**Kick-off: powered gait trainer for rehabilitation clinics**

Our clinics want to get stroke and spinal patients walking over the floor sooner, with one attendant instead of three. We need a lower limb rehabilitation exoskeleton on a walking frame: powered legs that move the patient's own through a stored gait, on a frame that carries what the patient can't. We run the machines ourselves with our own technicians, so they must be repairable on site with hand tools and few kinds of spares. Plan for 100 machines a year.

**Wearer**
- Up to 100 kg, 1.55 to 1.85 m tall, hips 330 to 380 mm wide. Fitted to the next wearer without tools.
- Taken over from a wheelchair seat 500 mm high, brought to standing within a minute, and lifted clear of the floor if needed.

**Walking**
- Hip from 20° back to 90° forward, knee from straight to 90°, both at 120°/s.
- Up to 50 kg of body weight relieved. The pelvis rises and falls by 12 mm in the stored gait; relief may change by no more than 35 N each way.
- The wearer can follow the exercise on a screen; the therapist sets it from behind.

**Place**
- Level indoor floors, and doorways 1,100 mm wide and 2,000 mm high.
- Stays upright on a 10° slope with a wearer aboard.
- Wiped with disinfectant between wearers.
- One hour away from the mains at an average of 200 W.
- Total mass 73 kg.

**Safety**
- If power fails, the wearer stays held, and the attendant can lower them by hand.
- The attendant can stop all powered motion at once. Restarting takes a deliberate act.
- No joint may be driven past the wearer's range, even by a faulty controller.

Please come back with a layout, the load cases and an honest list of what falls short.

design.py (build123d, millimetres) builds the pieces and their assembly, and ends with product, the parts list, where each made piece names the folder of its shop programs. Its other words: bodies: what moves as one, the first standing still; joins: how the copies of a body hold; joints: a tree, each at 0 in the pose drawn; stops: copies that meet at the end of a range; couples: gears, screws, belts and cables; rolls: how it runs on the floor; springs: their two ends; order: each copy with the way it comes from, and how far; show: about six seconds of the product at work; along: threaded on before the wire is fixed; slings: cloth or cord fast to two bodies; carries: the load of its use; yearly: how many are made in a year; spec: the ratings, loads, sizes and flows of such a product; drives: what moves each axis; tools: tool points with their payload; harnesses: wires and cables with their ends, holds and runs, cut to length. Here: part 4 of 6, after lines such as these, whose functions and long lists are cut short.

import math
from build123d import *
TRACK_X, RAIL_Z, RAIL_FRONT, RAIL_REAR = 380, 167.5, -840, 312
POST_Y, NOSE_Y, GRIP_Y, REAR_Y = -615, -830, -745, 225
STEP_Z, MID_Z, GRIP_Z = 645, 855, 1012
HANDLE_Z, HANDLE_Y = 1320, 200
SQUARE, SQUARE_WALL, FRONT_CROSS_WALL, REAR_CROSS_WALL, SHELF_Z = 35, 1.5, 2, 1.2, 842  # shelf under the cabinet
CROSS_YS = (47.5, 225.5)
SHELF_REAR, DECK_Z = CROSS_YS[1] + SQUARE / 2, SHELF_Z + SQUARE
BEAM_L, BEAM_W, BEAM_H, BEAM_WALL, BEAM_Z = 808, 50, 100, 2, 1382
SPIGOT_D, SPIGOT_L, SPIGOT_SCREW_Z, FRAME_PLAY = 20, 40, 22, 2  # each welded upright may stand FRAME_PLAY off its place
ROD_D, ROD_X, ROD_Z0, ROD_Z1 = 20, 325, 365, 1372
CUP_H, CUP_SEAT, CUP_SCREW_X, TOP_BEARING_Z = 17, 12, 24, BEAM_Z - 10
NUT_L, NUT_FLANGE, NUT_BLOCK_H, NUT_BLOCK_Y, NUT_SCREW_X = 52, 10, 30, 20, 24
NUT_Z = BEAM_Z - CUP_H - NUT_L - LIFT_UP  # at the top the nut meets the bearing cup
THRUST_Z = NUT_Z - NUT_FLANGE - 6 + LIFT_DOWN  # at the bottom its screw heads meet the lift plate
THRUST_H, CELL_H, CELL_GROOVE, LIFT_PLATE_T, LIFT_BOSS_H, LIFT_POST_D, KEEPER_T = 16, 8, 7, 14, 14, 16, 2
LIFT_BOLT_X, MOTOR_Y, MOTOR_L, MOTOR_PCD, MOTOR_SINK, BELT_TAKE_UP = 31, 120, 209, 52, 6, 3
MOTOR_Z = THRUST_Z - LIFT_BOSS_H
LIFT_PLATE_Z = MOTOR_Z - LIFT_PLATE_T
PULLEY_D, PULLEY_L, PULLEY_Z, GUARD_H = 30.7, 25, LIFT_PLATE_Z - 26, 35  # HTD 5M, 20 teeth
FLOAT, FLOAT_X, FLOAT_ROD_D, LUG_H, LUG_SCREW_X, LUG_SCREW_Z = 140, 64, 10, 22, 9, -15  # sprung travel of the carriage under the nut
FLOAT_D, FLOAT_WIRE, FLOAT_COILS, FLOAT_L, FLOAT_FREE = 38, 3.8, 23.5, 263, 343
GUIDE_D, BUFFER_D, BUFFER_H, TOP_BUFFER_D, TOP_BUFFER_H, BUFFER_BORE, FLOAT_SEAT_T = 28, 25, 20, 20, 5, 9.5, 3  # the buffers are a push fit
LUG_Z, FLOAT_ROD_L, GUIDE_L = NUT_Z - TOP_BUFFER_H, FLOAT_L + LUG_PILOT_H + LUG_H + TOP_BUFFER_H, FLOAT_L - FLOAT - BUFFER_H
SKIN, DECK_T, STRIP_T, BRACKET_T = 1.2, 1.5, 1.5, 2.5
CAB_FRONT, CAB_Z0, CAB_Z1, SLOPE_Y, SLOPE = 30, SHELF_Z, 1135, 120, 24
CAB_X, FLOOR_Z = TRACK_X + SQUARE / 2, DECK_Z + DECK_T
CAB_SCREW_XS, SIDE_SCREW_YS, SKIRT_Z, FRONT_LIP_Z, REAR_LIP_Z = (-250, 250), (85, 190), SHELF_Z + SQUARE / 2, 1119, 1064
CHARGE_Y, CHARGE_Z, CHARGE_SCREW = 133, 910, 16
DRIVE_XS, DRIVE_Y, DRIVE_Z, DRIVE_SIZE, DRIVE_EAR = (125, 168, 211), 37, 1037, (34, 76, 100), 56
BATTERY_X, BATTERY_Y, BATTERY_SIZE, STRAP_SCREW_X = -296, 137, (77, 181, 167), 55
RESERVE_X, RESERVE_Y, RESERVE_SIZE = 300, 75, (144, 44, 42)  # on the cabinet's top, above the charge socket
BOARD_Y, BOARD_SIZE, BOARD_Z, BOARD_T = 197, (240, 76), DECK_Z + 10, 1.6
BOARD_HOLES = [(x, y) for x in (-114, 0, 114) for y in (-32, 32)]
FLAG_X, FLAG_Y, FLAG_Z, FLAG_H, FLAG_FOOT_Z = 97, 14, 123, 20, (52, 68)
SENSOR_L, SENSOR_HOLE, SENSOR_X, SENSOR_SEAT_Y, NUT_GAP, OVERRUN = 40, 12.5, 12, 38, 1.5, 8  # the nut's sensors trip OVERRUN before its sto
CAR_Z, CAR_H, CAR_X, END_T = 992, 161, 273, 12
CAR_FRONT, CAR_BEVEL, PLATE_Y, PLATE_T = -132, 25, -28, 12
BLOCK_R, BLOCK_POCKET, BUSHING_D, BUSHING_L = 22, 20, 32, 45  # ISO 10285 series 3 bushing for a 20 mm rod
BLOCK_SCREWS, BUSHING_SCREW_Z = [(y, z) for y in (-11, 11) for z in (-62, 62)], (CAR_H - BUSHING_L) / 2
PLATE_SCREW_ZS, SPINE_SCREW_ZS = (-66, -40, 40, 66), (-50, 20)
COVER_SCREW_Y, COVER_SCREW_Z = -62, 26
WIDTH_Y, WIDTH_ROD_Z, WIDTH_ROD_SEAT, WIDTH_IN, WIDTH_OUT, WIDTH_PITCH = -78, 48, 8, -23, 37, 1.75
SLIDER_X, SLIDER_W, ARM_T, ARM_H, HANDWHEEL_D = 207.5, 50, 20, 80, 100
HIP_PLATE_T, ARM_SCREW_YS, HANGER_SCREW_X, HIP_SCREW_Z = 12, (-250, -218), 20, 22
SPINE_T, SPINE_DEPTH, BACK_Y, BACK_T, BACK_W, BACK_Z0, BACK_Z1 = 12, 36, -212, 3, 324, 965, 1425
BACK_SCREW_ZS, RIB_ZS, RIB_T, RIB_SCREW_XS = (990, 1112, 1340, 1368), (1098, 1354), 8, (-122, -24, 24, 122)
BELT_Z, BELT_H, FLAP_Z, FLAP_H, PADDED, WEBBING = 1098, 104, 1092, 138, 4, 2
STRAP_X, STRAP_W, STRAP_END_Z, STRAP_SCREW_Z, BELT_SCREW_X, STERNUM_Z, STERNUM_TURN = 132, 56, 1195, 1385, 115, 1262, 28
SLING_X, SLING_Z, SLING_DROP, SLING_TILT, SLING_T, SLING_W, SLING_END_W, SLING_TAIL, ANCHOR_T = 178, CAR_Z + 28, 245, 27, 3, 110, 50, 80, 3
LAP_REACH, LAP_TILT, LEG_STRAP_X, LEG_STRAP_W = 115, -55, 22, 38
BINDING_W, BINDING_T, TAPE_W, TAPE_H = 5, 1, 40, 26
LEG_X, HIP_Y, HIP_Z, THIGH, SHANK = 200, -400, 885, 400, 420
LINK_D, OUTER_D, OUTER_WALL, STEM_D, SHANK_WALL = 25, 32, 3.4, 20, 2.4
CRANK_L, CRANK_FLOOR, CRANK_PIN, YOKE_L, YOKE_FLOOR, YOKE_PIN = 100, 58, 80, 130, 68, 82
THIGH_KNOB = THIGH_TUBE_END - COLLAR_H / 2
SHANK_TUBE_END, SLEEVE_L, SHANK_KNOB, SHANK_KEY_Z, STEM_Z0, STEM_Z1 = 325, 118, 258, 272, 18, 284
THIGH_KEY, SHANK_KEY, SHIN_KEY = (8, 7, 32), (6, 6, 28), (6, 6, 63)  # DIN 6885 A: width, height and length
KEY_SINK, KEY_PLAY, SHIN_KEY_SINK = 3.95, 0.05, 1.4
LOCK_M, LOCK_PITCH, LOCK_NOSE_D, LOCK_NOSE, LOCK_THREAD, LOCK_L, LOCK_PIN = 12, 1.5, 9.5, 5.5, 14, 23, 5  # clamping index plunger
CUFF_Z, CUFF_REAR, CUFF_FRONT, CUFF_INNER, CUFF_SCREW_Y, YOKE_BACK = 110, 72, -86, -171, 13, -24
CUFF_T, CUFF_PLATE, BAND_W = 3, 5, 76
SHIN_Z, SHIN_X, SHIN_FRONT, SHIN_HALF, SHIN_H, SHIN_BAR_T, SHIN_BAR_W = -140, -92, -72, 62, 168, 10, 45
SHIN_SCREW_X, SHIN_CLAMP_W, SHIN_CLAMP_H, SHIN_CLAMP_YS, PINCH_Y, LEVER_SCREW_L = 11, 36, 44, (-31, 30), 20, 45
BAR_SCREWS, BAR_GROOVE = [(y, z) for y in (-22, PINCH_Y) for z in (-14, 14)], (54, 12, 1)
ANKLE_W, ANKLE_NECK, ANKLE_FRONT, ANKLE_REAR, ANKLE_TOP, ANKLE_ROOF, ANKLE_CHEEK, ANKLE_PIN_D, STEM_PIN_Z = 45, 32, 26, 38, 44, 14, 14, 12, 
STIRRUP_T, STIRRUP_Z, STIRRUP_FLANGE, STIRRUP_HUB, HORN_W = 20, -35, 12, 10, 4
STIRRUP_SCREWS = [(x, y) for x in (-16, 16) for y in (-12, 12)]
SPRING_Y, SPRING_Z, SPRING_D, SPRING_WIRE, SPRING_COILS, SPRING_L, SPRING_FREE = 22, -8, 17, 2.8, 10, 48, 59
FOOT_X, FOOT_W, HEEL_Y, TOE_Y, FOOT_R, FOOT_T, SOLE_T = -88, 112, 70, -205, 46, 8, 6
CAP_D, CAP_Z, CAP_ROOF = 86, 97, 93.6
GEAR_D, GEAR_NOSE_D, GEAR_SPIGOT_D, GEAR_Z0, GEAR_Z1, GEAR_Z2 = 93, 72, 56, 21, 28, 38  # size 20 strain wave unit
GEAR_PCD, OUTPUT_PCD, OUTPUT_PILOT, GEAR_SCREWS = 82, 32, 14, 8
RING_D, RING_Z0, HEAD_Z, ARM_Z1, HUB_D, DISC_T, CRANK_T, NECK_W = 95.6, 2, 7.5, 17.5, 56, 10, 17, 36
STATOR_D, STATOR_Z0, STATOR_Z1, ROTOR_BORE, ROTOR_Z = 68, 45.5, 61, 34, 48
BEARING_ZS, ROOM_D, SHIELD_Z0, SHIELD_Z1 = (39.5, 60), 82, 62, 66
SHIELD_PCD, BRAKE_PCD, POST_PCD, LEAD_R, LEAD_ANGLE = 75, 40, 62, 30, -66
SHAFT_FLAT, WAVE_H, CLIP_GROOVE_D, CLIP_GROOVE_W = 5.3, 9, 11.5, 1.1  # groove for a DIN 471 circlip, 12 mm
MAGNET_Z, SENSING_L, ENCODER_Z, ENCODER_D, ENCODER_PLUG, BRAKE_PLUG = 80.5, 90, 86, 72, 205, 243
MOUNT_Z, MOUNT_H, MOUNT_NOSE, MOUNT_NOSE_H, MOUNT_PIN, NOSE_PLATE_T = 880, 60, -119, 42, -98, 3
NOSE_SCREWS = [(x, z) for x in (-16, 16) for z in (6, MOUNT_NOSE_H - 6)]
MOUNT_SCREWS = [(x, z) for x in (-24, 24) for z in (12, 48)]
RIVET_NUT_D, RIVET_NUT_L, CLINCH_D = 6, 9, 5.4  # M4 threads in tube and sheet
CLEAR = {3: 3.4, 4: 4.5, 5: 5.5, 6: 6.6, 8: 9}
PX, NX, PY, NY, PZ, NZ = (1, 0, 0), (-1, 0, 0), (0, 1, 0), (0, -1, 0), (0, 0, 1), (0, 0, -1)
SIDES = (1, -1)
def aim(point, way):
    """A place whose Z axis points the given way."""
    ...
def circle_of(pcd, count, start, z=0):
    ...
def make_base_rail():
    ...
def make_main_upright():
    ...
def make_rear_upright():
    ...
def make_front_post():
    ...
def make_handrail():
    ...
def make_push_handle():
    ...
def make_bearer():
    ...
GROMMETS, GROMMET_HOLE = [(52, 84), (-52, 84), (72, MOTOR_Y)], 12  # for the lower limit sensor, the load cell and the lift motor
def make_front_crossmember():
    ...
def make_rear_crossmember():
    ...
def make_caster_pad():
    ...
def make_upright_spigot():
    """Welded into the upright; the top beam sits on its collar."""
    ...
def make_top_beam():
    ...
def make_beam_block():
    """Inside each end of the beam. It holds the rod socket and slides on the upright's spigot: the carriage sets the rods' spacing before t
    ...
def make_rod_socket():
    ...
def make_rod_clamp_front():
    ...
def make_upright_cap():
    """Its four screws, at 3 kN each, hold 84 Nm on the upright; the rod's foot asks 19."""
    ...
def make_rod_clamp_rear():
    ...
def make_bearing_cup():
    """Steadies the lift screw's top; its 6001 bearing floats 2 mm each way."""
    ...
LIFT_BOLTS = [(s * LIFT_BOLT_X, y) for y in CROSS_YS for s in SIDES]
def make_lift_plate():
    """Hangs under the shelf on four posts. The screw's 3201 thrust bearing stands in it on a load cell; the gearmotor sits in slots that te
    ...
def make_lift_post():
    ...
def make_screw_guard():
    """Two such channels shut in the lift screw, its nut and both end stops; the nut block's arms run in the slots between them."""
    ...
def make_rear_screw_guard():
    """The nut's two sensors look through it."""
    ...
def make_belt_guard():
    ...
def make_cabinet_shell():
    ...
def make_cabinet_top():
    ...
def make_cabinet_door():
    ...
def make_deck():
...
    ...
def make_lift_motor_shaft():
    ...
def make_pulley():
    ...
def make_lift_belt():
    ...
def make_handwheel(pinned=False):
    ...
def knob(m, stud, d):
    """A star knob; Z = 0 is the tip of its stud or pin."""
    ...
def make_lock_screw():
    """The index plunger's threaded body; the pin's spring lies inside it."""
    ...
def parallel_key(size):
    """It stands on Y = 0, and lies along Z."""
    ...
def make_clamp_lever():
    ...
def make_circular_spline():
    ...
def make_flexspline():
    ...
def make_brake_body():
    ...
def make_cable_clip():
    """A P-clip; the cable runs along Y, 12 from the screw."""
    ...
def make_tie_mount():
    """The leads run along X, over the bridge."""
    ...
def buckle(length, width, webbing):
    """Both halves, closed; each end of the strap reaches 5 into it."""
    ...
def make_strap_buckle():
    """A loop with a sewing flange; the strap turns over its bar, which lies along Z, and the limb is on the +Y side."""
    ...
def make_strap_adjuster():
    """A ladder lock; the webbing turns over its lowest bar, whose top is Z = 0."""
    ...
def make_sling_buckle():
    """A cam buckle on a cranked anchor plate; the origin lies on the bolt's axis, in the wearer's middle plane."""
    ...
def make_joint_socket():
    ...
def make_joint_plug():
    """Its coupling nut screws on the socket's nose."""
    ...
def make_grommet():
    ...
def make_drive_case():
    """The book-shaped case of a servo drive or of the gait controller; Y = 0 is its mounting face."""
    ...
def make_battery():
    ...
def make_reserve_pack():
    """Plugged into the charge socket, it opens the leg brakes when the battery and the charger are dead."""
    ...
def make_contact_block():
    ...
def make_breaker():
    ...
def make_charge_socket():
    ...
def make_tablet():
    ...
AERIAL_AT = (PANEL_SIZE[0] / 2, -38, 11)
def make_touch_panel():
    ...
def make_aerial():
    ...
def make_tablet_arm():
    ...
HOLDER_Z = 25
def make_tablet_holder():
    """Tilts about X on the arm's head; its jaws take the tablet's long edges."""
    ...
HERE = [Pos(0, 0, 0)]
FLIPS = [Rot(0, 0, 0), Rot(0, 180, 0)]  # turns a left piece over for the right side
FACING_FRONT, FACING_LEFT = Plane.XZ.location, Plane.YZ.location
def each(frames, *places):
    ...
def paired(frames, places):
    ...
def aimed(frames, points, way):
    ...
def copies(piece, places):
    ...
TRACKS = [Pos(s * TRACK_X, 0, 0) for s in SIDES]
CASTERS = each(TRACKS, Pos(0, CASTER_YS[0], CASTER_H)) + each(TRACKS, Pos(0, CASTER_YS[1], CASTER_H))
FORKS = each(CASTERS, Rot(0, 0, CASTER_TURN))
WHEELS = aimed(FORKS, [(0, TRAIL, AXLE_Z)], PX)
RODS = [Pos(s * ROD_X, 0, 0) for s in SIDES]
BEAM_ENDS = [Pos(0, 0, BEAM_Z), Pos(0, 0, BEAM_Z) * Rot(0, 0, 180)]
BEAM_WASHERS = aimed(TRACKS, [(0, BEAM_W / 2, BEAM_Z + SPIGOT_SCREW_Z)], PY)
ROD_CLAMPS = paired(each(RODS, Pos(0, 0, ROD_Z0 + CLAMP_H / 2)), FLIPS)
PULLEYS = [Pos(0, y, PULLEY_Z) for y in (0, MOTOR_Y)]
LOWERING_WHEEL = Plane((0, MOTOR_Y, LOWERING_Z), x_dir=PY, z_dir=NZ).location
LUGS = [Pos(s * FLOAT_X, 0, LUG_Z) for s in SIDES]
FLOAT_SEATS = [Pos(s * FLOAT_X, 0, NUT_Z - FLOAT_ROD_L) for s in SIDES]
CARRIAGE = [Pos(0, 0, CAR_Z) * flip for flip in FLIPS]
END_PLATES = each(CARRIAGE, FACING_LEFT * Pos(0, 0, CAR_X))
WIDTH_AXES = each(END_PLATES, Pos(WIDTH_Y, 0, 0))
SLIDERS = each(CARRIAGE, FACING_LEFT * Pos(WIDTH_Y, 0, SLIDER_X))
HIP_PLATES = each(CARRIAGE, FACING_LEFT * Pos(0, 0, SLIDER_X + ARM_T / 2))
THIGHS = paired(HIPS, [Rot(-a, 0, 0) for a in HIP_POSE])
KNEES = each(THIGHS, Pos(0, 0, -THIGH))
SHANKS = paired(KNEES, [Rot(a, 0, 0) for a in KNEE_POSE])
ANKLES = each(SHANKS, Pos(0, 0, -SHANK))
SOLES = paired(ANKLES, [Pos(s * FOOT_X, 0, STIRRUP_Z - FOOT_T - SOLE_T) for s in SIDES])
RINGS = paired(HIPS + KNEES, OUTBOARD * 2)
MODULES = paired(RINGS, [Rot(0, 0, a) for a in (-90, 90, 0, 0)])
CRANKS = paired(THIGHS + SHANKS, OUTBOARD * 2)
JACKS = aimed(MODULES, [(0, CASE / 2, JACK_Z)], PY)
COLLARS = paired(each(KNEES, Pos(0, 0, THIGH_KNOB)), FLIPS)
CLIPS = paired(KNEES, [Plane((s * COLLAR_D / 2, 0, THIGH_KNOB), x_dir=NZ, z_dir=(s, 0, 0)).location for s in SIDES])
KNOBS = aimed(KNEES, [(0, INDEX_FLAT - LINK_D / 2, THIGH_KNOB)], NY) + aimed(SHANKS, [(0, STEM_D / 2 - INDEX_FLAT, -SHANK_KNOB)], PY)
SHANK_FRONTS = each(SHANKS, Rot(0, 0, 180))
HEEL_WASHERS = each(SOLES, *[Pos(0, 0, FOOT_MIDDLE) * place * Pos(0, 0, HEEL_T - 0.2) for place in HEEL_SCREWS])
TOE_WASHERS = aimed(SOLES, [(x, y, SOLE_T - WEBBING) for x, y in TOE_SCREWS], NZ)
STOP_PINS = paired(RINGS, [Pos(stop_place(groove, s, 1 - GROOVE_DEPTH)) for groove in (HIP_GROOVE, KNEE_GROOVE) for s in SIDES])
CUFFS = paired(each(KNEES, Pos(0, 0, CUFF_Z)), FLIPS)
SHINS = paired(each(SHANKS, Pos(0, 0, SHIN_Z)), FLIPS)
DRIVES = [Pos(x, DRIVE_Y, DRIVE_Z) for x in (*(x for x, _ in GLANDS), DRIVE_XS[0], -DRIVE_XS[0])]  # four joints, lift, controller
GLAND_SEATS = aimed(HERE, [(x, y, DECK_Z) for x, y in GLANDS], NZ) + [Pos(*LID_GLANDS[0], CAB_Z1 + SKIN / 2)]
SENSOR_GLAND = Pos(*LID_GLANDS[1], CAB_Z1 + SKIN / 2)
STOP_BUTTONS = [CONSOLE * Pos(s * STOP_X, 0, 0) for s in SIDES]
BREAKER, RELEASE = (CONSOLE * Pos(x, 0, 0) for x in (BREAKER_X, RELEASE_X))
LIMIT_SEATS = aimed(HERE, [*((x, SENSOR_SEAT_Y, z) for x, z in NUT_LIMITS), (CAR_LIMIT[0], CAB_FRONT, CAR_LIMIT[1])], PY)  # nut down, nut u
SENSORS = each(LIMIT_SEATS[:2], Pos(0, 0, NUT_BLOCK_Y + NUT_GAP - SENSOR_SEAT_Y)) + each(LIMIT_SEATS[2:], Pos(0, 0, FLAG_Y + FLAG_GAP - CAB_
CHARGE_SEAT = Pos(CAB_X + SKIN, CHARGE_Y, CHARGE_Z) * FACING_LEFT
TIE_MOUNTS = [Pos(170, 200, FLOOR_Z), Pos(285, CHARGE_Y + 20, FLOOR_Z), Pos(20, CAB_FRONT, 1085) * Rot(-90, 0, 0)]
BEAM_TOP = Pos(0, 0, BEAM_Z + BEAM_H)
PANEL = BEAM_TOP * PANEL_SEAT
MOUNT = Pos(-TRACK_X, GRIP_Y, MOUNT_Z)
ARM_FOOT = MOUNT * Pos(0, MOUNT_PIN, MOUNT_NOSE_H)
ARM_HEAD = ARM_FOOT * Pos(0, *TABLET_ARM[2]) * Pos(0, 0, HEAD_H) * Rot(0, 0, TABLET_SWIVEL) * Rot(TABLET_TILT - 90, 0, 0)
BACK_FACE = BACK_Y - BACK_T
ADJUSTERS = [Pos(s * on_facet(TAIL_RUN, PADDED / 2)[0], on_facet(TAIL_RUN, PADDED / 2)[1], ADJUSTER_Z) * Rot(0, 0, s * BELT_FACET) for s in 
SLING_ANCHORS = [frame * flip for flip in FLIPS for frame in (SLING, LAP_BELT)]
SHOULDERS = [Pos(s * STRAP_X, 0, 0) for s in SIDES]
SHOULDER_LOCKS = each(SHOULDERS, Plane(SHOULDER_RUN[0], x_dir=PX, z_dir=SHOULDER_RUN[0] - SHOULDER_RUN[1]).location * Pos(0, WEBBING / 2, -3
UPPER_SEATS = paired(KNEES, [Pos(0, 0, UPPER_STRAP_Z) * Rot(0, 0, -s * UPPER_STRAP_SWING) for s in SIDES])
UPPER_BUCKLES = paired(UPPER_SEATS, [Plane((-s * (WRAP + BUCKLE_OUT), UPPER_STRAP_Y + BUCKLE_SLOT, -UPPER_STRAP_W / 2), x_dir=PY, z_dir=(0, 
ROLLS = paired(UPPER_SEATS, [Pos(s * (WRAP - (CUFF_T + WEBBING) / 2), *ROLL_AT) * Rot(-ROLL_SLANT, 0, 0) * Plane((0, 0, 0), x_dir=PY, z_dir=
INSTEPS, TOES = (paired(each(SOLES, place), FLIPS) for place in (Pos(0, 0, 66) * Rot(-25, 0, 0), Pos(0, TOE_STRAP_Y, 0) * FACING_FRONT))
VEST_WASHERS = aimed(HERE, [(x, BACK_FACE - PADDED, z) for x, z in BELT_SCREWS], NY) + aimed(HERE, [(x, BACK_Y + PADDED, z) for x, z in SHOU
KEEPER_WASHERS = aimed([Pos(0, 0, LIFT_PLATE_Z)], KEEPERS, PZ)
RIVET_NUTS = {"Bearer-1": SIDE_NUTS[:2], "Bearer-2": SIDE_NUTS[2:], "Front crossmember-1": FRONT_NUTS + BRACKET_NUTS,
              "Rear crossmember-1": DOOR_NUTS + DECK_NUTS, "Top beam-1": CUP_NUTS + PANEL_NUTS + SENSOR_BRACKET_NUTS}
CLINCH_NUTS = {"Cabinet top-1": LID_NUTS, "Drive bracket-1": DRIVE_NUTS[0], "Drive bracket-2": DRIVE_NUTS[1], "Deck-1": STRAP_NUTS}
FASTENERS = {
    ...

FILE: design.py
    "Bushing set screw": ("ISO4026 M4x6", aimed(RODS, [(0, -BLOCK_R, CAR_Z + s * BUSHING_SCREW_Z) for s in SIDES], NY)),
    "End plate screw": ("ISO7380 M6x25", aimed(END_PLATES, [(PLATE_Y - PLATE_T / 2, z, END_T) for z in PLATE_SCREW_ZS], PZ)),
    "Spine screw": ("ISO10642 M6x25", aimed(HERE, [(0, PLATE_Y, CAR_Z + z) for z in SPINE_SCREW_ZS], PY)),
    "Lug screw": ("ISO4762 M6x25", aimed(HERE, [(x, PLATE_Y - PLATE_T, LUG_Z + LUG_SCREW_Z) for x in LUG_SCREW_XS], NY)),
    "Float rod screw": ("ISO4762 M6x45", [Pos(s * FLOAT_X, 0, NUT_Z + NUT_BLOCK_H) for s in SIDES]),
    "Float seat screw": ("ISO4762 M6x16", aimed(FLOAT_SEATS, [(0, 0, -FLOAT_SEAT_T)], NZ)),
    "Nut flange screw": ("ISO4762 M6x20", aimed(HERE, [(s * NUT_SCREW_X, 0, NUT_Z - NUT_FLANGE) for s in SIDES], NZ)),
    "Flag screw": ("ISO7380 M4x10", aimed(CARRIAGE[1:], [(FLAG_X, PLATE_Y + STRIP_T, z) for z in FLAG_FOOT_Z], PY)),
    "Cover top screw": ("ISO7380 M4x8", aimed(CARRIAGE, [(s * (CAR_X + END_T / 2), COVER_SCREW_Y, CAR_H / 2 + SKIN) for s in SIDES], PZ)),
    "Cover front screw": ("ISO7380 M4x8", aimed(CARRIAGE, [(s * (CAR_X + END_T / 2), CAR_FRONT - SKIN, COVER_SCREW_Z) for s in SIDES], NY)),
    "Handwheel pin": ("ISO2338 4x28", aimed(WIDTH_AXES, [HANDWHEEL_PIN_AT], PY)),
    "Width stop screw": ("ISO4762 M6x10", aimed(WIDTH_AXES, [(0, 0, SCREW_TIP - 1.6)], NZ)),
    "Width nut set screw": ("ISO4026 M5x8", aimed(SLIDERS, [(18, 0, SLIDER_W / 2 - 12)], PX)),
    "Hip plate screw": ("ISO4762 M8x25", aimed(HIP_PLATES, [(y, z, HIP_PLATE_T) for y, z in HIP_PLATE_SCREWS], PZ)),
    "Back plate screw": ("ISO7380 M6x16", aimed(HERE, [(0, BACK_FACE, z) for z in BACK_SCREW_ZS], NY)),
    "Rib screw": ("ISO10642 M4x12", aimed(HERE, [(x, BACK_FACE, z) for z in RIB_ZS for x in RIB_SCREW_XS], NY)),
    "Sling screw": ("ISO7380 M8x16", aimed(SLING_ANCHORS, [(LEG_X + RING_Z0 - ANCHOR_T, 0, 0)], NX)),
    "Vest screw": ("ISO7380 M5x16", each(VEST_WASHERS[:4], Pos(0, 0, 1.2)) + aimed(HERE, [(x, BACK_FACE, z) for x, z in SHOULDER_SCREWS], NY)),
    "Reducer screw": ("ISO4762 M5x30", aimed(MODULES, gear_screws(HEAD_Z), NZ)),
    "Crank screw": ("ISO4762 M6x20", aimed(CRANKS, circle_of(OUTPUT_PCD, GEAR_SCREWS, 0, -DISC_T), NZ)),
    "Shield screw": ("ISO7380 M3x10", aimed(MODULES, circle_of(SHIELD_PCD, 3, 0, SHIELD_Z1), PZ)),
    "Brake screw": ("ISO4762 M3x10", aimed(MODULES, circle_of(BRAKE_PCD, 3, 90, SHIELD_Z1 + 6), PZ)),
    "Cap screw": ("ISO10642 M3x8", aimed(MODULES, circle_of(POST_PCD, 3, 30, CAP_Z), PZ)),
    "Sensing pin": ("ISO2338 6x90", each(CRANKS, Pos(0, 0, MAGNET_Z - SENSING_L))),
    "Crank pin": ("ISO2338 6x32", each(CRANKS, Pos(0, -CRANK_PIN, -16))),
    "Yoke pin": ("ISO2338 6x45", each(RINGS[2:], Pos(0, YOKE_PIN, YOKE_BACK))),
    "Stem pin": ("ISO2338 6x45", paired(ANKLES, [aim((-s * ANKLE_NECK / 2, 0, STEM_PIN_Z), (s, 0, 0)) for s in SIDES])),
    "Ankle pin": ("ISO2338 12x45", aimed(ANKLES, [(-ANKLE_W / 2, 0, 0)], PX)),
    "Clip screw": ("ISO7380 M4x6", each(CLIPS, Pos(0, 0, 2))),
    "Cuff screw": ("ISO7380 M5x12", aimed(CUFFS, [(YOKE_BACK - CUFF_PLATE, s * CUFF_SCREW_Y, 0) for s in SIDES], NX)),
    "Shin bar screw": ("ISO7380 M6x20", aimed(SHINS, [(BAR_X + SHIN_BAR_T / 2, y, z) for y, z in BAR_SCREWS], PX)),
    "Shin shell screw": ("ISO7380 M5x16", aimed(SHINS, SHIN_SCREWS, PY)),
    "Foot screw": ("ISO7380 M6x20", aimed(ANKLES, [(x, y, STIRRUP_Z - FOOT_T) for x, y in STIRRUP_SCREWS], NZ)),
    "Heel screw": ("ISO7380 M4x12", each(HEEL_WASHERS, Pos(0, 0, 1))),
    "Toe strap screw": ("ISO7380 M4x10", each(TOE_WASHERS, Pos(0, 0, 1))),
    "Mount screw": ("ISO4762 M5x35", aimed([MOUNT], [(x, 23, z) for x, z in MOUNT_SCREWS], PY)),
    "Nose screw": ("ISO4762 M3x8", aimed([MOUNT], [(x, MOUNT_NOSE - NOSE_PLATE_T, z) for x, z in NOSE_SCREWS], NY)),
}


def fitted(name):
    size, places = FASTENERS[name]
    return copies(fastener(size), places)


if __name__ == "__main__":
    assembly = Compound(children=[
        *copies(make_base_rail(), each(TRACKS, Pos(0, 0, RAIL_Z))),  # Base rail
        *copies(make_main_upright(), each(TRACKS, Pos(0, 0, RAIL_Z))),  # Main upright
        *copies(make_rear_upright(), each(TRACKS, Pos(0, REAR_Y, RAIL_Z))),  # Rear upright
        *copies(make_front_post(), TRACKS),  # Front post
        *copies(make_handrail(), each(TRACKS, Pos(0, 0, MID_Z))),  # Handrail
        Pos(0, 0, HANDLE_Z) * make_push_handle(),  # Push handle-1
        *copies(make_bearer(), paired(each(TRACKS, Pos(0, 0, SKIRT_Z)), FLIPS)),  # Bearer
        Pos(0, CROSS_YS[0], SKIRT_Z) * make_front_crossmember(),  # Front crossmember-1
        Pos(0, CROSS_YS[1], SKIRT_Z) * Rot(0, 0, 180) * make_rear_crossmember(),  # Rear crossmember-1
        *copies(make_upright_spigot(), each(TRACKS, Pos(0, 0, BEAM_Z))),  # Upright spigot
        *copies(make_rail_plug(), aimed(TRACKS, [(0, RAIL_FRONT, RAIL_Z)], NY) + aimed(TRACKS, [(0, RAIL_REAR, RAIL_Z)], PY)),  # Rail plug
        *copies(make_caster_pad(), CASTERS),  # Caster pad
        *copies(make_caster_plate(), CASTERS),  # Caster plate
        *copies(make_caster_fork(), FORKS[:2]),  # Caster fork
        *copies(make_caster_fork(brake=True), FORKS[2:]),  # Braked caster fork
        *copies(make_caster_wheel(), WHEELS),  # Caster wheel
        Pos(0, 0, BEAM_Z) * make_top_beam(),  # Top beam-1
        *copies(make_beam_block(), paired(each(RODS, Pos(0, 0, BEAM_Z + SPIGOT_SCREW_Z)), FLIPS)),  # Beam block
        *copies(ring(23, 8.4, 4), BEAM_WASHERS),  # Beam washer
        *copies(make_beam_plug(), each(BEAM_ENDS, Pos(BEAM_L / 2, 0, 0))),  # Beam plug
        *copies(make_rod_socket(), each(RODS, Pos(0, 0, BEAM_Z))),  # Rod socket
        *copies(ring(ROD_D, 0, ROD_Z1 - ROD_Z0), each(RODS, Pos(0, 0, ROD_Z0))),  # Guide rod
        *copies(make_rod_clamp_rear(), ROD_CLAMPS),  # Rod clamp rear
        *copies(make_rod_clamp_front(), each(ROD_CLAMPS, Rot(180, 0, 0))),  # Rod clamp front
        *copies(make_upright_cap(), each(ROD_CLAMPS, Rot(180, 0, 0))),  # Upright cap
        Pos(0, 0, BEAM_Z) * make_bearing_cup(),  # Bearing cup-1
        Pos(0, 0, TOP_BEARING_Z) * ring(28, 17.2, 8),  # Top bearing outer-1
        Pos(0, 0, TOP_BEARING_Z) * ring(17.1, 12, 8),  # Top bearing inner-1
        *copies(ring(14, 8.4, SQUARE - FRONT_CROSS_WALL), aimed(HERE, [(x, y, DECK_Z) for x, y in LIFT_BOLTS[:2]], NZ)),  # Spacer sleeve

        *copies(ring(14, 8.4, SQUARE - REAR_CROSS_WALL), aimed(HERE, [(x, y, DECK_Z) for x, y in LIFT_BOLTS[2:]], NZ)),  # Rear spacer sleeve
        *copies(make_lift_post(), [Pos(x, y, MOTOR_Z) for x, y in LIFT_BOLTS]),  # Lift post
        Pos(0, 0, LIFT_PLATE_Z) * make_lift_plate(),  # Lift plate-1
        Pos(0, 0, THRUST_Z - THRUST_H - CELL_H) * ring(31.9, 22, CELL_H),  # Load cell-1
        Pos(0, 0, THRUST_Z - THRUST_H) * ring(32, 19.1, THRUST_H),  # Thrust bearing outer-1
        Pos(0, 0, THRUST_Z - THRUST_H) * ring(19, 12, THRUST_H),  # Thrust bearing inner-1
        *copies(ring(15, 5.3, KEEPER_T), KEEPER_WASHERS),  # Keeper washer
        Pos(0, 0, PULLEY_Z + PULLEY_L) * ring(17, 12.1, THRUST_Z - THRUST_H - PULLEY_Z - PULLEY_L),  # Pulley spacer-1
        PULLEYS[0] * Pos(0, 0, -1.6) * ring(18, 6.4, 1.6),  # Pulley washer-1
        Pos(0, 0, THRUST_Z) * make_lift_screw(),  # Lift screw-1
        Pos(0, 0, NUT_Z) * make_lift_nut(),  # Lift nut-1
        Pos(0, MOTOR_Y, MOTOR_Z) * make_lift_motor(),  # Lift motor-1
        Pos(0, MOTOR_Y, MOTOR_Z) * make_lift_motor_shaft(),  # Lift motor shaft-1
        *copies(make_pulley(), PULLEYS),  # Pulley
        Pos(0, 0, PULLEY_Z + 1.5) * make_lift_belt(),  # Lift belt-1
        Pos(0, 0, LIFT_PLATE_Z) * make_belt_guard(),  # Belt guard-1
        LOWERING_WHEEL * make_handwheel(),  # Lowering wheel-1
        Rot(0, 0, 180) * make_screw_guard(),  # Screw guard-1
        Pos(0, 0, 0) * make_rear_screw_guard(),  # Rear screw guard-1
        Pos(0, 0, 0) * make_cabinet_shell(),  # Cabinet shell-1
        Pos(0, 0, 0) * make_cabinet_top(),  # Cabinet top-1
        Pos(0, SHELF_REAR + SKIN, CAB_Z0) * FACING_FRONT * make_cabinet_door(),  # Cabinet door-1
        *copies(make_clinch_nut(), sum(CLINCH_NUTS.values(), [])),  # Clinch nut
        *copies(make_rivet_nut(), sum(RIVET_NUTS.values(), [])),  # Rivet nut
        Pos(0, 0, DECK_Z) * make_deck(),  # Deck-1
        *copies(make_drive_bracket(), [Pos(s * DRIVE_XS[1], 0, FLOOR_Z) for s in SIDES]),  # Drive bracket
        *copies(make_drive_case(), DRIVES[:5]),  # Servo drive
        DRIVES[5] * make_drive_case(),  # Gait controller-1
        Pos(BATTERY_X, BATTERY_Y, FLOOR_Z) * make_battery(),  # Battery-1
        Pos(BATTERY_X, BATTERY_Y, FLOOR_Z) * make_battery_strap(),  # Battery strap-1
        Pos(RESERVE_X, RESERVE_Y, CAB_Z1 + SKIN / 2) * make_reserve_pack(),  # Reserve pack-1
        Pos(0, BOARD_Y, BOARD_Z) * make_power_board(),  # Power board-1
        *copies(ring(4.2, 3, 10), [Pos(x, BOARD_Y + y, DECK_Z) for x, y in BOARD_HOLES]),  # Deck standoff
        *copies(turned([(7, -9), (16, -9), (16, 0), (21, 0), (21, 3.5), (16, 3.5), (16, 6), (20, 6), (20, 22, 5), (7, 22)]), GLAND_SEATS),  # Gland
        *copies(nut(16, 20, 4), paired(GLAND_SEATS, [aim((0, 0, -t), NZ) for t in [DECK_T] * 4 + [SKIN]])),  # Gland nut
        *copies(turned([(0, -14), (22, -14), (22, 0), (30, 0), (30, 8), (20, 8), (20, 14), (40, 14), (40, 27, 9), (0, 27)]), STOP_BUTTONS),  # Stop button
        *copies(make_contact_block(), STOP_BUTTONS),  # Stop contact block
        BREAKER * make_breaker(),  # Main breaker-1
        BREAKER * nut(12, 16, 3),  # Breaker nut-1
        RELEASE * turned([(0, -24), (16, -24), (16, 0), (19, 0), (18, 2), (12, 2), (12, 1), (0, 1)]),  # Release button-1
        RELEASE * aim((0, 0, -SKIN), NZ) * nut(16, 19, 3),  # Release nut-1
        *copies(ring(12, 0, SENSOR_L), SENSORS),  # Limit sensor
        *copies(nut(12, 16, 3), [seat * place for seat, t in zip(LIMIT_SEATS, (BRACKET_T, BRACKET_T, SKIN)) for place in (Pos(0, 0, 0), aim((0, 0, -t), NZ))]),  # Sensor nut
        Pos(0, 0, 0) * make_sensor_bracket(),  # Sensor bracket-1
        Pos(0, 0, 0) * make_upper_sensor_bracket(),  # Upper sensor bracket-1
        SENSOR_GLAND * turned([(4, -8), (12, -8), (12, 0), (16, 0), (16, 3), (12, 3), (12, 5), (15, 5), (15, 18, 4), (4, 18)]),  # Sensor gland-1
        SENSOR_GLAND * aim((0, 0, -SKIN), NZ) * nut(12, 17, 4),  # Sensor gland nut-1
        *copies(make_grommet(), [Pos(x, y, DECK_Z) for x, y in GROMMETS]),  # Grommet
        CHARGE_SEAT * make_charge_socket(),  # Charge socket-1
        *copies(nut(3, 5.5, 2.4), aimed([CHARGE_SEAT], [(s * CHARGE_SCREW, 0, -SKIN) for s in SIDES], NZ)),  # Charge nut
        *copies(make_tie_mount(), TIE_MOUNTS),  # Tie mount
        BEAM_TOP * make_panel_bracket(),  # Panel bracket-1
        PANEL * make_touch_panel(),  # Touch panel-1
        Pos((PANEL * Pos(AERIAL_AT) * Pos(16, 0, 0)).position) * make_aerial(),  # Aerial-1
        Pos(0, PLATE_Y, CAR_Z) * FACING_FRONT * make_carriage_plate(),  # Carriage plate-1
        *copies(make_end_plate(), END_PLATES),  # End plate
        *copies(make_bush_block(), each(CARRIAGE, Pos(ROD_X, 0, 0))),  # Bush block
        *copies(ring(BUSHING_D, ROD_D + 0.04, BUSHING_L), each(RODS, *[aim((0, 0, CAR_Z + s * CAR_H / 2), (0, 0, -s)) for s in SIDES])),  # Ball bushing
        Pos(0, 0, NUT_Z) * make_nut_block(),  # Nut block-1
        *copies(make_nut_lug(), LUGS),  # Nut lug
        *copies(make_spring_cup(), each(LUGS, Pos(0, 0, -LUG_H))),  # Spring cup
        *copies(make_float_rod(), FLOAT_SEATS),  # Float rod
        *copies(make_float_spring(), FLOAT_SEATS),  # Float spring
        *copies(ring(GUIDE_D, FLOAT_ROD_D + 0.2, GUIDE_L), FLOAT_SEATS),  # Spring guide
        *copies(ring(BUFFER_D, BUFFER_BORE, BUFFER_H), each(FLOAT_SEATS, Pos(0, 0, GUIDE_L))),  # Lower buffer
        *copies(ring(TOP_BUFFER_D, BUFFER_BORE, TOP_BUFFER_H), LUGS),  # Top buffer
        *copies(ring(FLOAT_D, CLEAR[6], FLOAT_SEAT_T, -FLOAT_SEAT_T), FLOAT_SEATS),  # Float seat
        CARRIAGE[1] * Pos(FLAG_X, 0, 0) * make_limit_flag(),  # Limit flag-1
        *copies(make_pelvis_cover(), CARRIAGE),  # Pelvis cover
        Pos(-SPINE_T / 2, 0, CAR_Z) * FACING_LEFT * make_spine(),  # Spine-1
        *copies(ring(ROD_D, 14, 2 * (CAR_X + WIDTH_ROD_SEAT) - 1), aimed(HERE, [(0.5 - CAR_X - WIDTH_ROD_SEAT, WIDTH_Y, CAR_Z + s * WIDTH_ROD_Z) for s in SIDES], PX)),  # Width rod
        *copies(make_hip_bracket(), SLIDERS),  # Hip bracket
        *copies(ring(24, ROD_D + 0.06, SLIDER_W), each(SLIDERS, *[Pos(0, s * WIDTH_ROD_Z, -SLIDER_W / 2) for s in SIDES])),  # Slider bush
        *copies(make_width_nut(), each(SLIDERS, Pos(0, 0, SLIDER_W / 2))),  # Width nut
        *copies(make_width_screw(), WIDTH_AXES),  # Width screw
        *copies(ring(14, 12, END_T), WIDTH_AXES),  # Handwheel bush
        *copies(ring(18, 6.4, 1.6), each(WIDTH_AXES, Pos(0, 0, SCREW_TIP - 1.6))),  # Width stop washer
        *copies(make_handwheel(pinned=True), each(WIDTH_AXES, Pos(0, 0, HANDWHEEL_Z))),  # Handwheel
        *copies(make_hip_plate(), each(HIP_PLATES, Pos(HIP_Y, 0, 0))),  # Hip plate
        Pos(0, BACK_Y, BACK_Z0) * FACING_FRONT * make_back_plate(),  # Back plate-1
        *copies(make_back_rib(), [Pos(0, BACK_Y, z) for z in RIB_ZS]),  # Back rib
        Pos(0, BACK_FACE, BACK_Z1) * FACING_FRONT * make_back_pad(),  # Back pad-1
        Pos(0, BACK_FACE - PADDED, BELT_Z) * FACING_FRONT * make_lumbar_pad(),  # Lumbar pad-1
        Pos(0, 0, BELT_Z) * make_chest_belt(),  # Chest belt-1
        Pos(0, 0, FLAP_Z) * make_chest_flap(),  # Chest flap-1
        *copies(make_flap_binding(), [Pos(0, 0, FLAP_Z + s * (FLAP_H - BINDING_W) / 2) for s in SIDES]),  # Flap binding
        *copies(make_belt_tab(), [Pos(0, 0, BELT_Z) * flip for flip in FLIPS]),  # Belt tab
        *copies(make_tab_binding(), [Pos(0, 0, BELT_Z) * flip for flip in FLIPS]),  # Tab binding
        *copies(make_shoulder_strap(), SHOULDERS),  # Shoulder strap
        *copies(make_shoulder_webbing(), each(SHOULDERS, FACING_LEFT)),  # Shoulder webbing
        *copies(make_strap_tab(), [Pos(0, 0, STRAP_END_Z + 16) * flip for flip in FLIPS]),  # Strap tab
        *copies(make_strap_adjuster(), ADJUSTERS + SHOULDER_LOCKS),  # Strap adjuster
        *copies(make_strap_tail(), each(ADJUSTERS, FACING_LEFT)),  # Strap tail
        SLING * make_seat_sling(),  # Seat sling-1
        LAP_BELT * make_lap_belt(),  # Lap belt-1
        *copies(make_leg_strap(), [Pos(s * LEG_STRAP_X, 0, 0) * FACING_LEFT for s in SIDES]),  # Leg strap
        *copies(make_sling_buckle(), SLING_ANCHORS),  # Sling buckle
        Pos(0, 0, STERNUM_Z) * make_sternum_strap(),  # Sternum strap-1
        Pos(0, 0, STERNUM_Z) * make_sternum_tab(),  # Sternum tab-1
        Pos(0, 0, STERNUM_Z) * make_sternum_tail(),  # Sternum tail-1
        Pos(0, 0, STERNUM_Z) * STERNUM_BUCKLE * buckle(32, 20, WEBBING),  # Sternum buckle-1
        *copies(ring(15, 5.3, 1.2), VEST_WASHERS),  # Vest washer
        *copies(make_lock_nut(), aimed(HERE, [(x, BACK_Y, z) for x, z in BELT_SCREWS], PY) + each(VEST_WASHERS[4:], Pos(0, 0, 1.2))),  # Vest nut
        *copies(make_joint_housing(), MODULES),  # Joint housing
        *copies(make_joint_cap(), MODULES),  # Joint cap
        *copies(make_circular_spline(), MODULES),  # Circular spline
        *copies(make_flexspline(), CRANKS),  # Flexspline
        *copies(flatted_ring(49.2, GEAR_Z1, WAVE_H), MODULES),  # Wave generator
        *copies(make_circlip(), each(MODULES, Pos(0, 0, GEAR_Z1 - 1))),  # Circlip
        *copies(Torus(30.75, 0.75), each(MODULES, Pos(0, 0, GEAR_Z1 - 0.575))),  # Reducer seal
        *copies(ring(STATOR_D - 0.05, 44, STATOR_Z1 - STATOR_Z0, STATOR_Z0), MODULES),  # Stator
        *copies(ring(43, ROTOR_BORE, 10.5, ROTOR_Z), MODULES),  # Rotor
        *copies(make_rotor_shaft(), MODULES),  # Rotor shaft
        *copies(ring(24, 18, 5), each(MODULES, *[Pos(0, 0, z) for z in BEARING_ZS])),  # Rotor bearing outer
        *copies(ring(17.9, 15, 5), each(MODULES, *[Pos(0, 0, z) for z in BEARING_ZS])),  # Rotor bearing inner
        *copies(make_end_shield(), MODULES),  # End shield
        *copies(make_brake_body(), MODULES),  # Brake body
        *copies(flatted_ring(32, SHIELD_Z1 + 9.4, 3.2), MODULES),  # Brake disc
        *copies(ring(20, 10.02, 3, MAGNET_Z), MODULES),  # Motor magnet
        *copies(ring(6, 0, 3), each(CRANKS, Pos(0, 0, MAGNET_Z))),  # Joint magnet
        *copies(standoff(20), aimed(MODULES, circle_of(POST_PCD, 3, 30, SHIELD_Z1), PZ)),  # Board post
        *copies(make_encoder_board(), each(MODULES, Pos(0, 0, ENCODER_Z + BOARD_T) * FLIPS[1])),  # Encoder board
        *copies(standoff(6), aimed(MODULES, circle_of(POST_PCD, 3, 30, ENCODER_Z + BOARD_T), PZ)),  # Cap post
        *copies(make_joint_socket(), JACKS),  # Joint socket
        *copies(make_joint_plug(), JACKS),  # Joint plug
        *copies(make_hip_hanger(), RINGS[:2]),  # Hip hanger
        *copies(make_knee_yoke(), RINGS[2:]),  # Knee yoke
        *copies(ring(6, 0, 24), STOP_PINS),  # Stop pin
        *copies(make_crank(), CRANKS),  # Crank
        *copies(make_knee_pad(), aimed(CRANKS[2:], [(0, 0, -CRANK_T)], NZ)),  # Knee pad
        *copies(make_thigh_rod(), THIGHS),  # Thigh rod
        *copies(make_thigh_tube(), KNEES),  # Thigh tube
        *copies(make_thigh_collar(), COLLARS),  # Thigh collar
        *copies(make_lock_screw(), KNOBS),  # Lock screw
        *copies(knob(6, LOCK_PIN + LOCK_L, 28), each(KNOBS, Pos(0, 0, -LOCK_PIN))),  # Lock knob
        *copies(parallel_key(THIGH_KEY), each(KNEES, Pos(0, LINK_D / 2 - KEY_SINK, THIGH_KNOB))),  # Thigh key
        *copies(parallel_key(SHANK_KEY), each(SHANK_FRONTS, Pos(0, STEM_D / 2 - KEY_SINK, -SHANK_KEY_Z))),  # Shank key
        *copies(parallel_key(SHIN_KEY), each(SHANK_FRONTS, Pos(0, LINK_D / 2 - SHIN_KEY_SINK, SHIN_Z))),  # Shin key
        *copies(make_cable_clip(), CLIPS),  # Cable clip
        *copies(make_thigh_cuff(), CUFFS),  # Thigh cuff
        *copies(make_thigh_liner(), CUFFS),  # Thigh liner
        *copies(make_thigh_strap(), CUFFS),  # Thigh strap
        *copies(make_strap_buckle(), each(CUFFS, Pos(BUCKLE_X, CUFF_FRONT - BUCKLE_OUT, 0)) + UPPER_BUCKLES),  # Strap buckle
        UPPER_SEATS[0] * make_left_upper_strap(),  # Left upper strap-1
        UPPER_SEATS[1] * make_right_upper_strap(),  # Right upper strap-1
        *copies(make_upper_strap_tail(), ROLLS),  # Upper strap tail
        *copies(make_shank_tube(), SHANKS),  # Shank tube
        *copies(make_shank_sleeve(), SHANKS),  # Shank sleeve
        *copies(make_shank_rod(), each(ANKLES, Rot(0, 0, 180))),  # Shank rod
        *copies(make_shin_clamp(), SHINS),  # Shin clamp
        *copies(make_clamp_lever(), each(SHINS, Pos(BAR_X + SHIN_BAR_T / 2, PINCH_Y, 0) * Rot(0, 90, 0))),  # Clamp lever
        *copies(make_shin_bar(), SHINS),  # Shin bar
        *copies(make_shin_shell(), SHINS),  # Shin shell
        *copies(ring(10, 5.3, CUFF_T, CUFF_T), aimed(SHINS, SHIN_SCREWS, NY)),  # Shell spacer
        *copies(make_shin_pad(), SHINS),  # Shin pad
        *copies(make_calf_strap(), SHINS),  # Calf strap
        *copies(make_calf_binding(), each(SHINS, *[Pos(0, 0, s * (BAND_W - BINDING_W) / 2) for s in SIDES])),  # Calf binding
        *copies(make_hook_tape(), each(SHINS, *[Pos(0, SHIN_FRONT - CUFF_T / 2, s * (BAND_W + TAPE_H) / 2) * FACING_FRONT for s in SIDES])),  # Hook tape
        *copies(make_ankle_block(), ANKLES),  # Ankle block
        *copies(ring(ANKLE_PIN_D + 2, ANKLE_PIN_D + 0.05, 12), each(ANKLES, *[aim((s * ANKLE_W / 2, 0, 0), (-s, 0, 0)) for s in SIDES])),  # Ankle bush
        *copies(make_ankle_spring(), each(ANKLES, Pos(0, SPRING_Y, SPRING_Z))),  # Ankle spring
        *copies(make_stirrup(), each(ANKLES, FACING_LEFT)),  # Stirrup
        *copies(make_foot_plate(), paired(each(SOLES, Pos(0, 0, FOOT_MIDDLE)), FLIPS)),  # Foot plate
        *copies(make_sole(), SOLES),  # Sole
        *copies(make_insole(), each(SOLES, Pos(0, 0, SOLE_T + FOOT_T))),  # Insole
        *copies(make_heel_cup(), SOLES),  # Heel cup
        *copies(make_toe_rim(), each(SOLES, Pos(0, 0, (SOLE_T + FOOT_T) / 2 + 1))),  # Toe rim
        *copies(make_instep_strap(), INSTEPS),  # Instep strap
        *copies(make_instep_tab(), INSTEPS),  # Instep tab
        *copies(make_toe_strap(), TOES),  # Toe strap
        *copies(make_toe_tab(), TOES),  # Toe tab
        *copies(ring(12, 4.3, 1), HEEL_WASHERS),  # Heel washer
        *copies(ring(12, 4.3, 1), TOE_WASHERS),  # Toe strap washer
        MOUNT * make_tablet_mount(),  # Tablet mount-1
        MOUNT * make_mount_cap(),  # Mount cap-1
        MOUNT * Pos(0, MOUNT_NOSE, 0) * FACING_FRONT * make_nose_plate(),  # Nose plate-1
        MOUNT * aim((0, MOUNT_PIN - 5.975, MOUNT_NOSE_H / 2), NY) * knob(6, 20, 22),  # Arm knob-1
        ARM_FOOT * make_tablet_arm(),  # Tablet arm-1
        ARM_HEAD * make_tablet_holder(),  # Tablet holder-1
        ARM_HEAD * Pos(0, 0, HOLDER_Z) * make_tablet(),  # Tablet-1
        *fitted("Caster screw"),  # Caster screw
        *fitted("Beam screw"),  # Beam screw
        *fitted("Socket screw"),  # Socket screw
        *fitted("Rod set screw"),  # Rod set screw
        *fitted("Rod clamp screw"),  # Rod clamp screw
        *fitted("Cup screw"),  # Cup screw
        *fitted("Keeper screw"),  # Keeper screw
        *fitted("Pulley end screw"),  # Pulley end screw
        *fitted("Lift plate bolt"),  # Lift plate bolt
        *fitted("Lift motor screw"),  # Lift motor screw
        *fitted("Lift post screw"),  # Lift post screw
        *fitted("Lowering set screw"),  # Lowering set screw
        *fitted("Screw guard screw"),  # Screw guard screw
        *fitted("Sensor bracket screw"),  # Sensor bracket screw
        *fitted("Lower bracket screw"),  # Lower bracket screw
        *fitted("Pulley set screw"),  # Pulley set screw
        *fitted("Guard screw"),  # Guard screw
        *fitted("Side skirt screw"),  # Side skirt screw
        *fitted("Front screw"),  # Front screw
        *fitted("Door screw"),  # Door screw
        *fitted("Lid screw"),  # Lid screw
        *fitted("Deck screw"),  # Deck screw
        *fitted("Drive bracket screw"),  # Drive bracket screw
        *fitted("Battery screw"),  # Battery screw
        *fitted("Pack screw"),  # Pack screw
        *fitted("Drive screw"),  # Drive screw
        *fitted("Board screw"),  # Board screw
        *fitted("Charge screw"),  # Charge screw
        *fitted("Panel screw"),  # Panel screw
        *fitted("Panel bracket screw"),  # Panel bracket screw
        *fitted("Bush block screw"),  # Bush block screw
        *fitted("Bushing set screw"),  # Bushing set screw
        *fitted("End plate screw"),  # End plate screw
        *fitted("Spine screw"),  # Spine screw
        *fitted("Lug screw"),  # Lug screw
        *fitted("Float rod screw"),  # Float rod screw
        *fitted("Float seat screw"),  # Float seat screw
        *fitted("Nut flange screw"),  # Nut flange screw
        *fitted("Flag screw"),  # Flag screw
        *fitted("Cover top screw"),  # Cover top screw
        *fitted("Cover front screw"),  # Cover front screw
        *fitted("Handwheel pin"),  # Handwheel pin
        *fitted("Width stop screw"),  # Width stop screw
        *fitted("Width nut set screw"),  # Width nut set screw
        *fitted("Hip plate screw"),  # Hip plate screw
        *fitted("Back plate screw"),  # Back plate screw
        *fitted("Rib screw"),  # Rib screw
        *fitted("Sling screw"),  # Sling screw
        *fitted("Vest screw"),  # Vest screw
        *fitted("Reducer screw"),  # Reducer screw
        *fitted("Crank screw"),  # Crank screw
        *fitted("Shield screw"),  # Shield screw
        *fitted("Brake screw"),  # Brake screw
        *fitted("Cap screw"),  # Cap screw
        *fitted("Sensing pin"),  # Sensing pin
        *fitted("Crank pin"),  # Crank pin
        *fitted("Yoke pin"),  # Yoke pin
        *fitted("Stem pin"),  # Stem pin
        *fitted("Ankle pin"),  # Ankle pin
        *fitted("Clip screw"),  # Clip screw
        *fitted("Cuff screw"),  # Cuff screw
        *fitted("Shin bar screw"),  # Shin bar screw
        *fitted("Shin shell screw"),  # Shin shell screw
        *fitted("Foot screw"),  # Foot screw
        *fitted("Heel screw"),  # Heel screw
        *fitted("Toe strap screw"),  # Toe strap screw
        *fitted("Mount screw"),  # Mount screw
        *fitted("Nose screw"),  # Nose screw
    ])


# ======== Pieces

AL6061, AL7075, AL5052 = "aluminium 6061-T6", "aluminium 7075-T6", "aluminium 5052-H32"
SILVER, PALE, COPPER, BRIGHT = "#c3c9cf paint", "#c9d2d6 paint", "#bd8a6c anodised aluminium", "anodised aluminium"
CLOTH, DARK, BLACK = "#98a4a8 cloth", "#33363b cloth", "black plastic"

MADE = [
    ("structural steel S355", SILVER, ["Base rail", "Main upright", "Rear upright", "Bearer", "Front crossmember", "Rear crossmember", "Upright spigot", "Caster pad"]),
    ("mild steel S235", SILVER, ["Front post", "Handrail", "Push handle"]),
    ("aluminium 6063-T6", COPPER, ["Top beam"]),
    (AL6061, COPPER, ["Rod clamp rear", "Rod clamp front", "Upright cap", "Thigh tube", "Thigh collar", "Shank sleeve", "Shin clamp", "Shin bar"]),
    (AL7075, COPPER, ["Joint housing", "Hip hanger", "Knee yoke", "Crank", "Shank tube", "Ankle block", "Stirrup"]),
    (AL6061, BRIGHT, ["Beam block", "Rod socket", "Bearing cup", "Lift plate", "Carriage plate", "End plate", "Bush block", "Nut block", "Spine", "Hip bracket",
                      "Joint cap", "End shield", "Tablet mount", "Mount cap", "Nose plate", "Lift post", "Back rib"]),
    (AL7075, BRIGHT, ["Shank rod", "Nut lug"]),
    (AL7075, "#202226 anodised aluminium", ["Thigh rod", "Foot plate"]),
    (AL6061, "#202226 anodised aluminium", ["Hip plate", "Back plate"]),
    (AL5052, PALE, ["Cabinet shell", "Cabinet top", "Cabinet door", "Pelvis cover", "Shin shell", "Screw guard", "Rear screw guard"]),
    (AL5052, "aluminium", ["Deck", "Drive bracket", "Battery strap", "Panel bracket", "Sensor bracket", "Upper sensor bracket"]),
    (AL6061, PALE, ["Thigh cuff"]),
    ("mild steel S235", "zinc steel", ["Limit flag"]),
    ("stainless steel 303", "stainless steel", ["Width screw", "Rotor shaft"]),
    ("phosphor bronze", "bronze", ["Width nut"]),
    ("spring steel", "steel", ["Ankle spring", "Float spring"]),
    ("PA12", "grey plastic", ["Belt guard"]),
    ("acetal (POM)", BLACK, ["Spring cup"]),
    ("FR4", "green plastic", ["Encoder board", "Power board"]),
    ("fabric", CLOTH, ["Chest belt", "Belt tab", "Shoulder strap", "Strap tab", "Strap tail", "Sternum strap", "Sternum tab", "Sternum tail", "Thigh strap", "Left upper strap",
                       "Right upper strap", "Upper strap tail", "Calf strap", "Instep strap", "Instep tab", "Toe strap", "Toe tab", "Shoulder webbing"]),
    ("fabric", "#b4c0c2 cloth", ["Chest flap"]),
    ("fabric", DARK, ["Seat sling", "Lap belt", "Leg strap", "Flap binding", "Tab binding", "Calf binding"]),
    ("fabric", "#74838f cloth", ["Hook tape"]),
    ("foam", DARK, ["Back pad", "Lumbar pad", "Thigh liner", "Shin pad"]),
    ("foam", CLOTH, ["Knee pad"]),
    ("leather", "#7d878c leather", ["Heel cup"]),
    ("leather", "#26282c leather", ["Insole"]),
    ("rubber", "black rubber", ["Sole", "Toe rim"]),
]


def thread(male, d, pitch, start, way, length):
    return {"male": male, "d": d, "pitch": pitch, "from": list(start), "to": list(Vector(start) + Vector(way) * length)}


def unit(name, material, finish, grams, threads=()):
    return {"bought": name, "material": material, "finish": finish, "grams": grams, "threads": list(threads)}


made = {name: {"folder": name.lower().replace(" ", "_"), "material": material, "finish": finish} for material, finish, names in MADE for name in names}
made["Width screw"]["threads"] = [thread(True, 12, WIDTH_PITCH, (0, 0, SCREW_TIP), PZ, SCREW_COLLAR - SCREW_TIP - RELIEF)]
made["Width nut"]["threads"] = [thread(False, 12, WIDTH_PITCH, (0, 0, -RELIEF - 1), NZ, 23 - RELIEF)]

CASTER = "swivel castor 100 mm, top plate, 100 kg, polyurethane tread"
REDUCER = "strain wave reducer size 20, 120:1, light unit with crossed roller bearing and lip seal, 52 Nm rated, 113 Nm peak"
JOINT_MOTOR = "frameless brushless motor 68 mm, 24 V 190 W, 0.6 Nm, 1.5 Nm peak, 3000 rpm"
BRAKE = "spring-applied brake 48 x 14 mm, 24 V 2 W holding, 0.7 Nm"
LIFT_SCREW = "lead screw Tr20x4 with machined ends, bronze flange nut and safety nut"
LIFT_MOTOR = "brushless gear motor 24 V 200 W, 14:1, 7 Nm, 210 rpm, long shaft, with hand-release brake and absolute multi-turn encoder"
THRUST_BEARING = "double-row angular contact ball bearing 3201-2RS"
STOP = "emergency stop button 22 mm, latching, two NC contacts, 24 V 3 A"
ARM = "tablet arm with torque hinge and spring clip"
PLUNGER = "clamping index plunger M12x1.5 with star knob and captive spring-loaded 6 mm pin"
HANDWHEEL = "disc handwheel 100 mm with folding handle, bore 12"

BOUGHT = {
    "Caster plate": unit(CASTER, "steel", "zinc steel", 240),
    "Caster fork": unit(CASTER, "steel", "zinc steel", 230),
    "Braked caster fork": unit(CASTER, "steel", "zinc steel", 300),
    "Caster wheel": unit(CASTER, "PA6", "#666c74 plastic", 180),
    "Rail plug": unit("ribbed plug for 35 mm round tube", "PP", BLACK, 4),
    "Beam plug": unit("ribbed plug for 100 x 50 tube", "PP", "#c59a80 plastic", 25),
    "Guide rod": unit("hard-chromed linear shaft 20 h6 x 1007", "hardened shaft steel", "chrome", 2480),
    "Width rod": unit("hollow hard-chromed linear shaft 20 h6 x 14 x 561", "hardened shaft steel", "chrome", 705),
    "Ball bushing": unit("self-aligning super linear ball bushing 20 x 32 x 45, 4 kN", "steel", "steel", 70),
    "Top bearing outer": {"bought": "BEARING 6001"},
    "Top bearing inner": {"bought": "BEARING 6001"},
    "Thrust bearing outer": unit(THRUST_BEARING, "bearing steel 100Cr6", "steel", 40),
    "Thrust bearing inner": unit(THRUST_BEARING, "bearing steel 100Cr6", "steel", 18),
    "Lift screw": unit(LIFT_SCREW, "steel", "steel", 1570, [thread(False, 6, 1, (0, 0, LIFT_SCREW_END), PZ, 13)]),
    "Lift nut": unit(LIFT_SCREW, "phosphor bronze", "bronze", 370),
    "Lift motor": unit(LIFT_MOTOR, "steel", "black paint", 2340, [thread(False, 5, 0.8, p, PZ, 11) for p in circle_of(MOTOR_PCD, 4, 0)]),
    "Lift motor shaft": unit(LIFT_MOTOR, "steel", "steel", 85),
    "Spacer sleeve": unit("spacer sleeve 14 x 8.4 x 33", "aluminium", "aluminium", 9),
    "Rear spacer sleeve": unit("spacer sleeve 14 x 8.4 x 33.8", "aluminium", "aluminium", 9),
    "Beam washer": unit("heavy washer DIN 6340 8.4 x 23 x 4", "steel", "zinc steel", 11),
    "Load cell": unit("ring load cell 32 x 22 x 8, 5 kN, 350 ohm bridge, 5 V", "stainless steel 304", "stainless steel", 25),
    "Float rod": unit("hard-chromed linear shaft 10 h6 x 293, both ends tapped M6", "hardened shaft steel", "chrome", 174,
                      [thread(False, 6, 1, (0, 0, 0), PZ, 18), thread(False, 6, 1, (0, 0, FLOAT_ROD_L), NZ, 18)]),
    "Spring guide": unit("spacer sleeve 28 x 10.2 x 103", "acetal (POM)", "white plastic", 78),
    "Lower buffer": unit("cellular polyurethane buffer 25 x 9.5 x 20, 30 N/mm", "foam", "#d9c58a rubber", 4),
    "Top buffer": unit("rubber buffer washer 20 x 9.5 x 5", "rubber", "black rubber", 1.4),
    "Float seat": unit("shaft end washer 38 x 6.6 x 3", "steel", "zinc steel", 26),
    "Lowering wheel": unit(HANDWHEEL, "PA6-GF30", BLACK, 150, [thread(False, 5, 0.8, (0, HANDWHEEL_HUB / 2, HANDWHEEL_SET), NY, 8)]),
    "Grommet": unit("cable grommet for a 12 mm hole, bore 7", "rubber", "black rubber", 1.3),
    "Pulley": unit("timing pulley HTD 5M, 20 teeth, bore 12", "aluminium", "aluminium", 38, [thread(False, 4, 0.7, (12, 0, 21.5), NX, 6)]),
    "Lift belt": unit("timing belt HTD 340-5M-15", "rubber", "black rubber", 20),
    "Pulley spacer": unit("spacer ring 17 x 12.1 x 13", "steel", "zinc steel", 11),
    "Pulley washer": unit("large washer ISO 7093 6", "stainless steel 304", "stainless steel", 3),
    "Keeper washer": unit("heavy washer DIN 7349 5.3 x 15 x 2, 200 HV", "steel", "zinc steel", 2.4),
    "Shell spacer": unit("spacer ring 10 x 5.3 x 3", "aluminium", "aluminium", 0.5),
    "Rivet nut": unit("blind rivet nut M4, flush head", "steel", "zinc steel", 1.2, [thread(False, 4, 0.7, (0, 0, 0), NZ, RIVET_NUT_L)]),
    "Clinch nut": {"bought": "CLINCH M4"},
    "Deck standoff": {"bought": "STANDOFF M3x10"},
    "Servo drive": unit("CANopen servo drive 24 V, 10 A, 25 A peak, with logic supply, two STO inputs, RS-485 encoder input and brake output", "aluminium", "black paint", 230),
    "Gait controller": unit("embedded motion controller 24 V 6 W with CAN and a bridge input", "aluminium", "dark grey paint", 240),
    "Reserve pack": unit("LiFePO4 reserve pack 25.6 V 1.5 Ah, 5 A, with BMS protection, charge lamp, own charger and a lead with the machine's charging plug", "ABS", "#25406b plastic", 500),
    "Battery": unit("LiFePO4 battery pack 25.6 V 12 Ah with BMS protection, thermistor and fuse", "ABS", "#25406b plastic", 3000, [thread(False, 4, 0.7, p, NZ, 9) for p in PACK_SCREWS]),
    "Gland": unit("cable gland M16x1.5 for 7 mm cable", "PA6", BLACK, 8, [thread(True, 16, 1.5, (0, 0, 0), NZ, 9)]),
    "Gland nut": unit("gland lock nut M16x1.5", "PA6", BLACK, 2, [thread(False, 16, 1.5, (0, 0, 0), PZ, 4)]),
    "Sensor gland": unit("cable gland M12x1.5 for 4 mm cable", "PA6", BLACK, 4, [thread(True, 12, 1.5, (0, 0, 0), NZ, 8)]),
    "Sensor gland nut": unit("gland lock nut M12x1.5", "PA6", BLACK, 1, [thread(False, 12, 1.5, (0, 0, 0), PZ, 4)]),
    "Stop button": unit(STOP, "PA6", "red plastic", 25, [thread(True, 22, 1, (0, 0, 0), NZ, 14)]),
    "Stop contact block": unit(STOP, "PA6", BLACK, 35, [thread(False, 22, 1, (0, 0, -SKIN), NZ, 14.5)]),
    "Main breaker": unit("toggle circuit breaker and main switch 32 V 30 A", "PA6", BLACK, 60, [thread(True, 12, 1, (0, 0, -SKIN), PZ, 10)]),
    "Breaker nut": unit("panel nut M12x1", "brass", "nickel", 3, [thread(False, 12, 1, (0, 0, 0), PZ, 3)]),
    "Release button": unit("flush momentary push button 16 mm, 24 V 2 A", "stainless steel 304", "stainless steel", 14, [thread(True, 16, 1, (0, 0, 0), NZ, 12)]),
    "Release nut": unit("panel nut M16x1", "brass", "nickel", 3, [thread(False, 16, 1, (0, 0, 0), PZ, 3)]),
    "Limit sensor": unit("inductive proximity sensor M12x1, 8 mm on steel, 4 mm on bronze and aluminium, 24 V PNP, normally closed", "brass", "nickel", 25, [thread(True, 12, 1, (0, 0, 0), PZ, SENSOR_L)]),
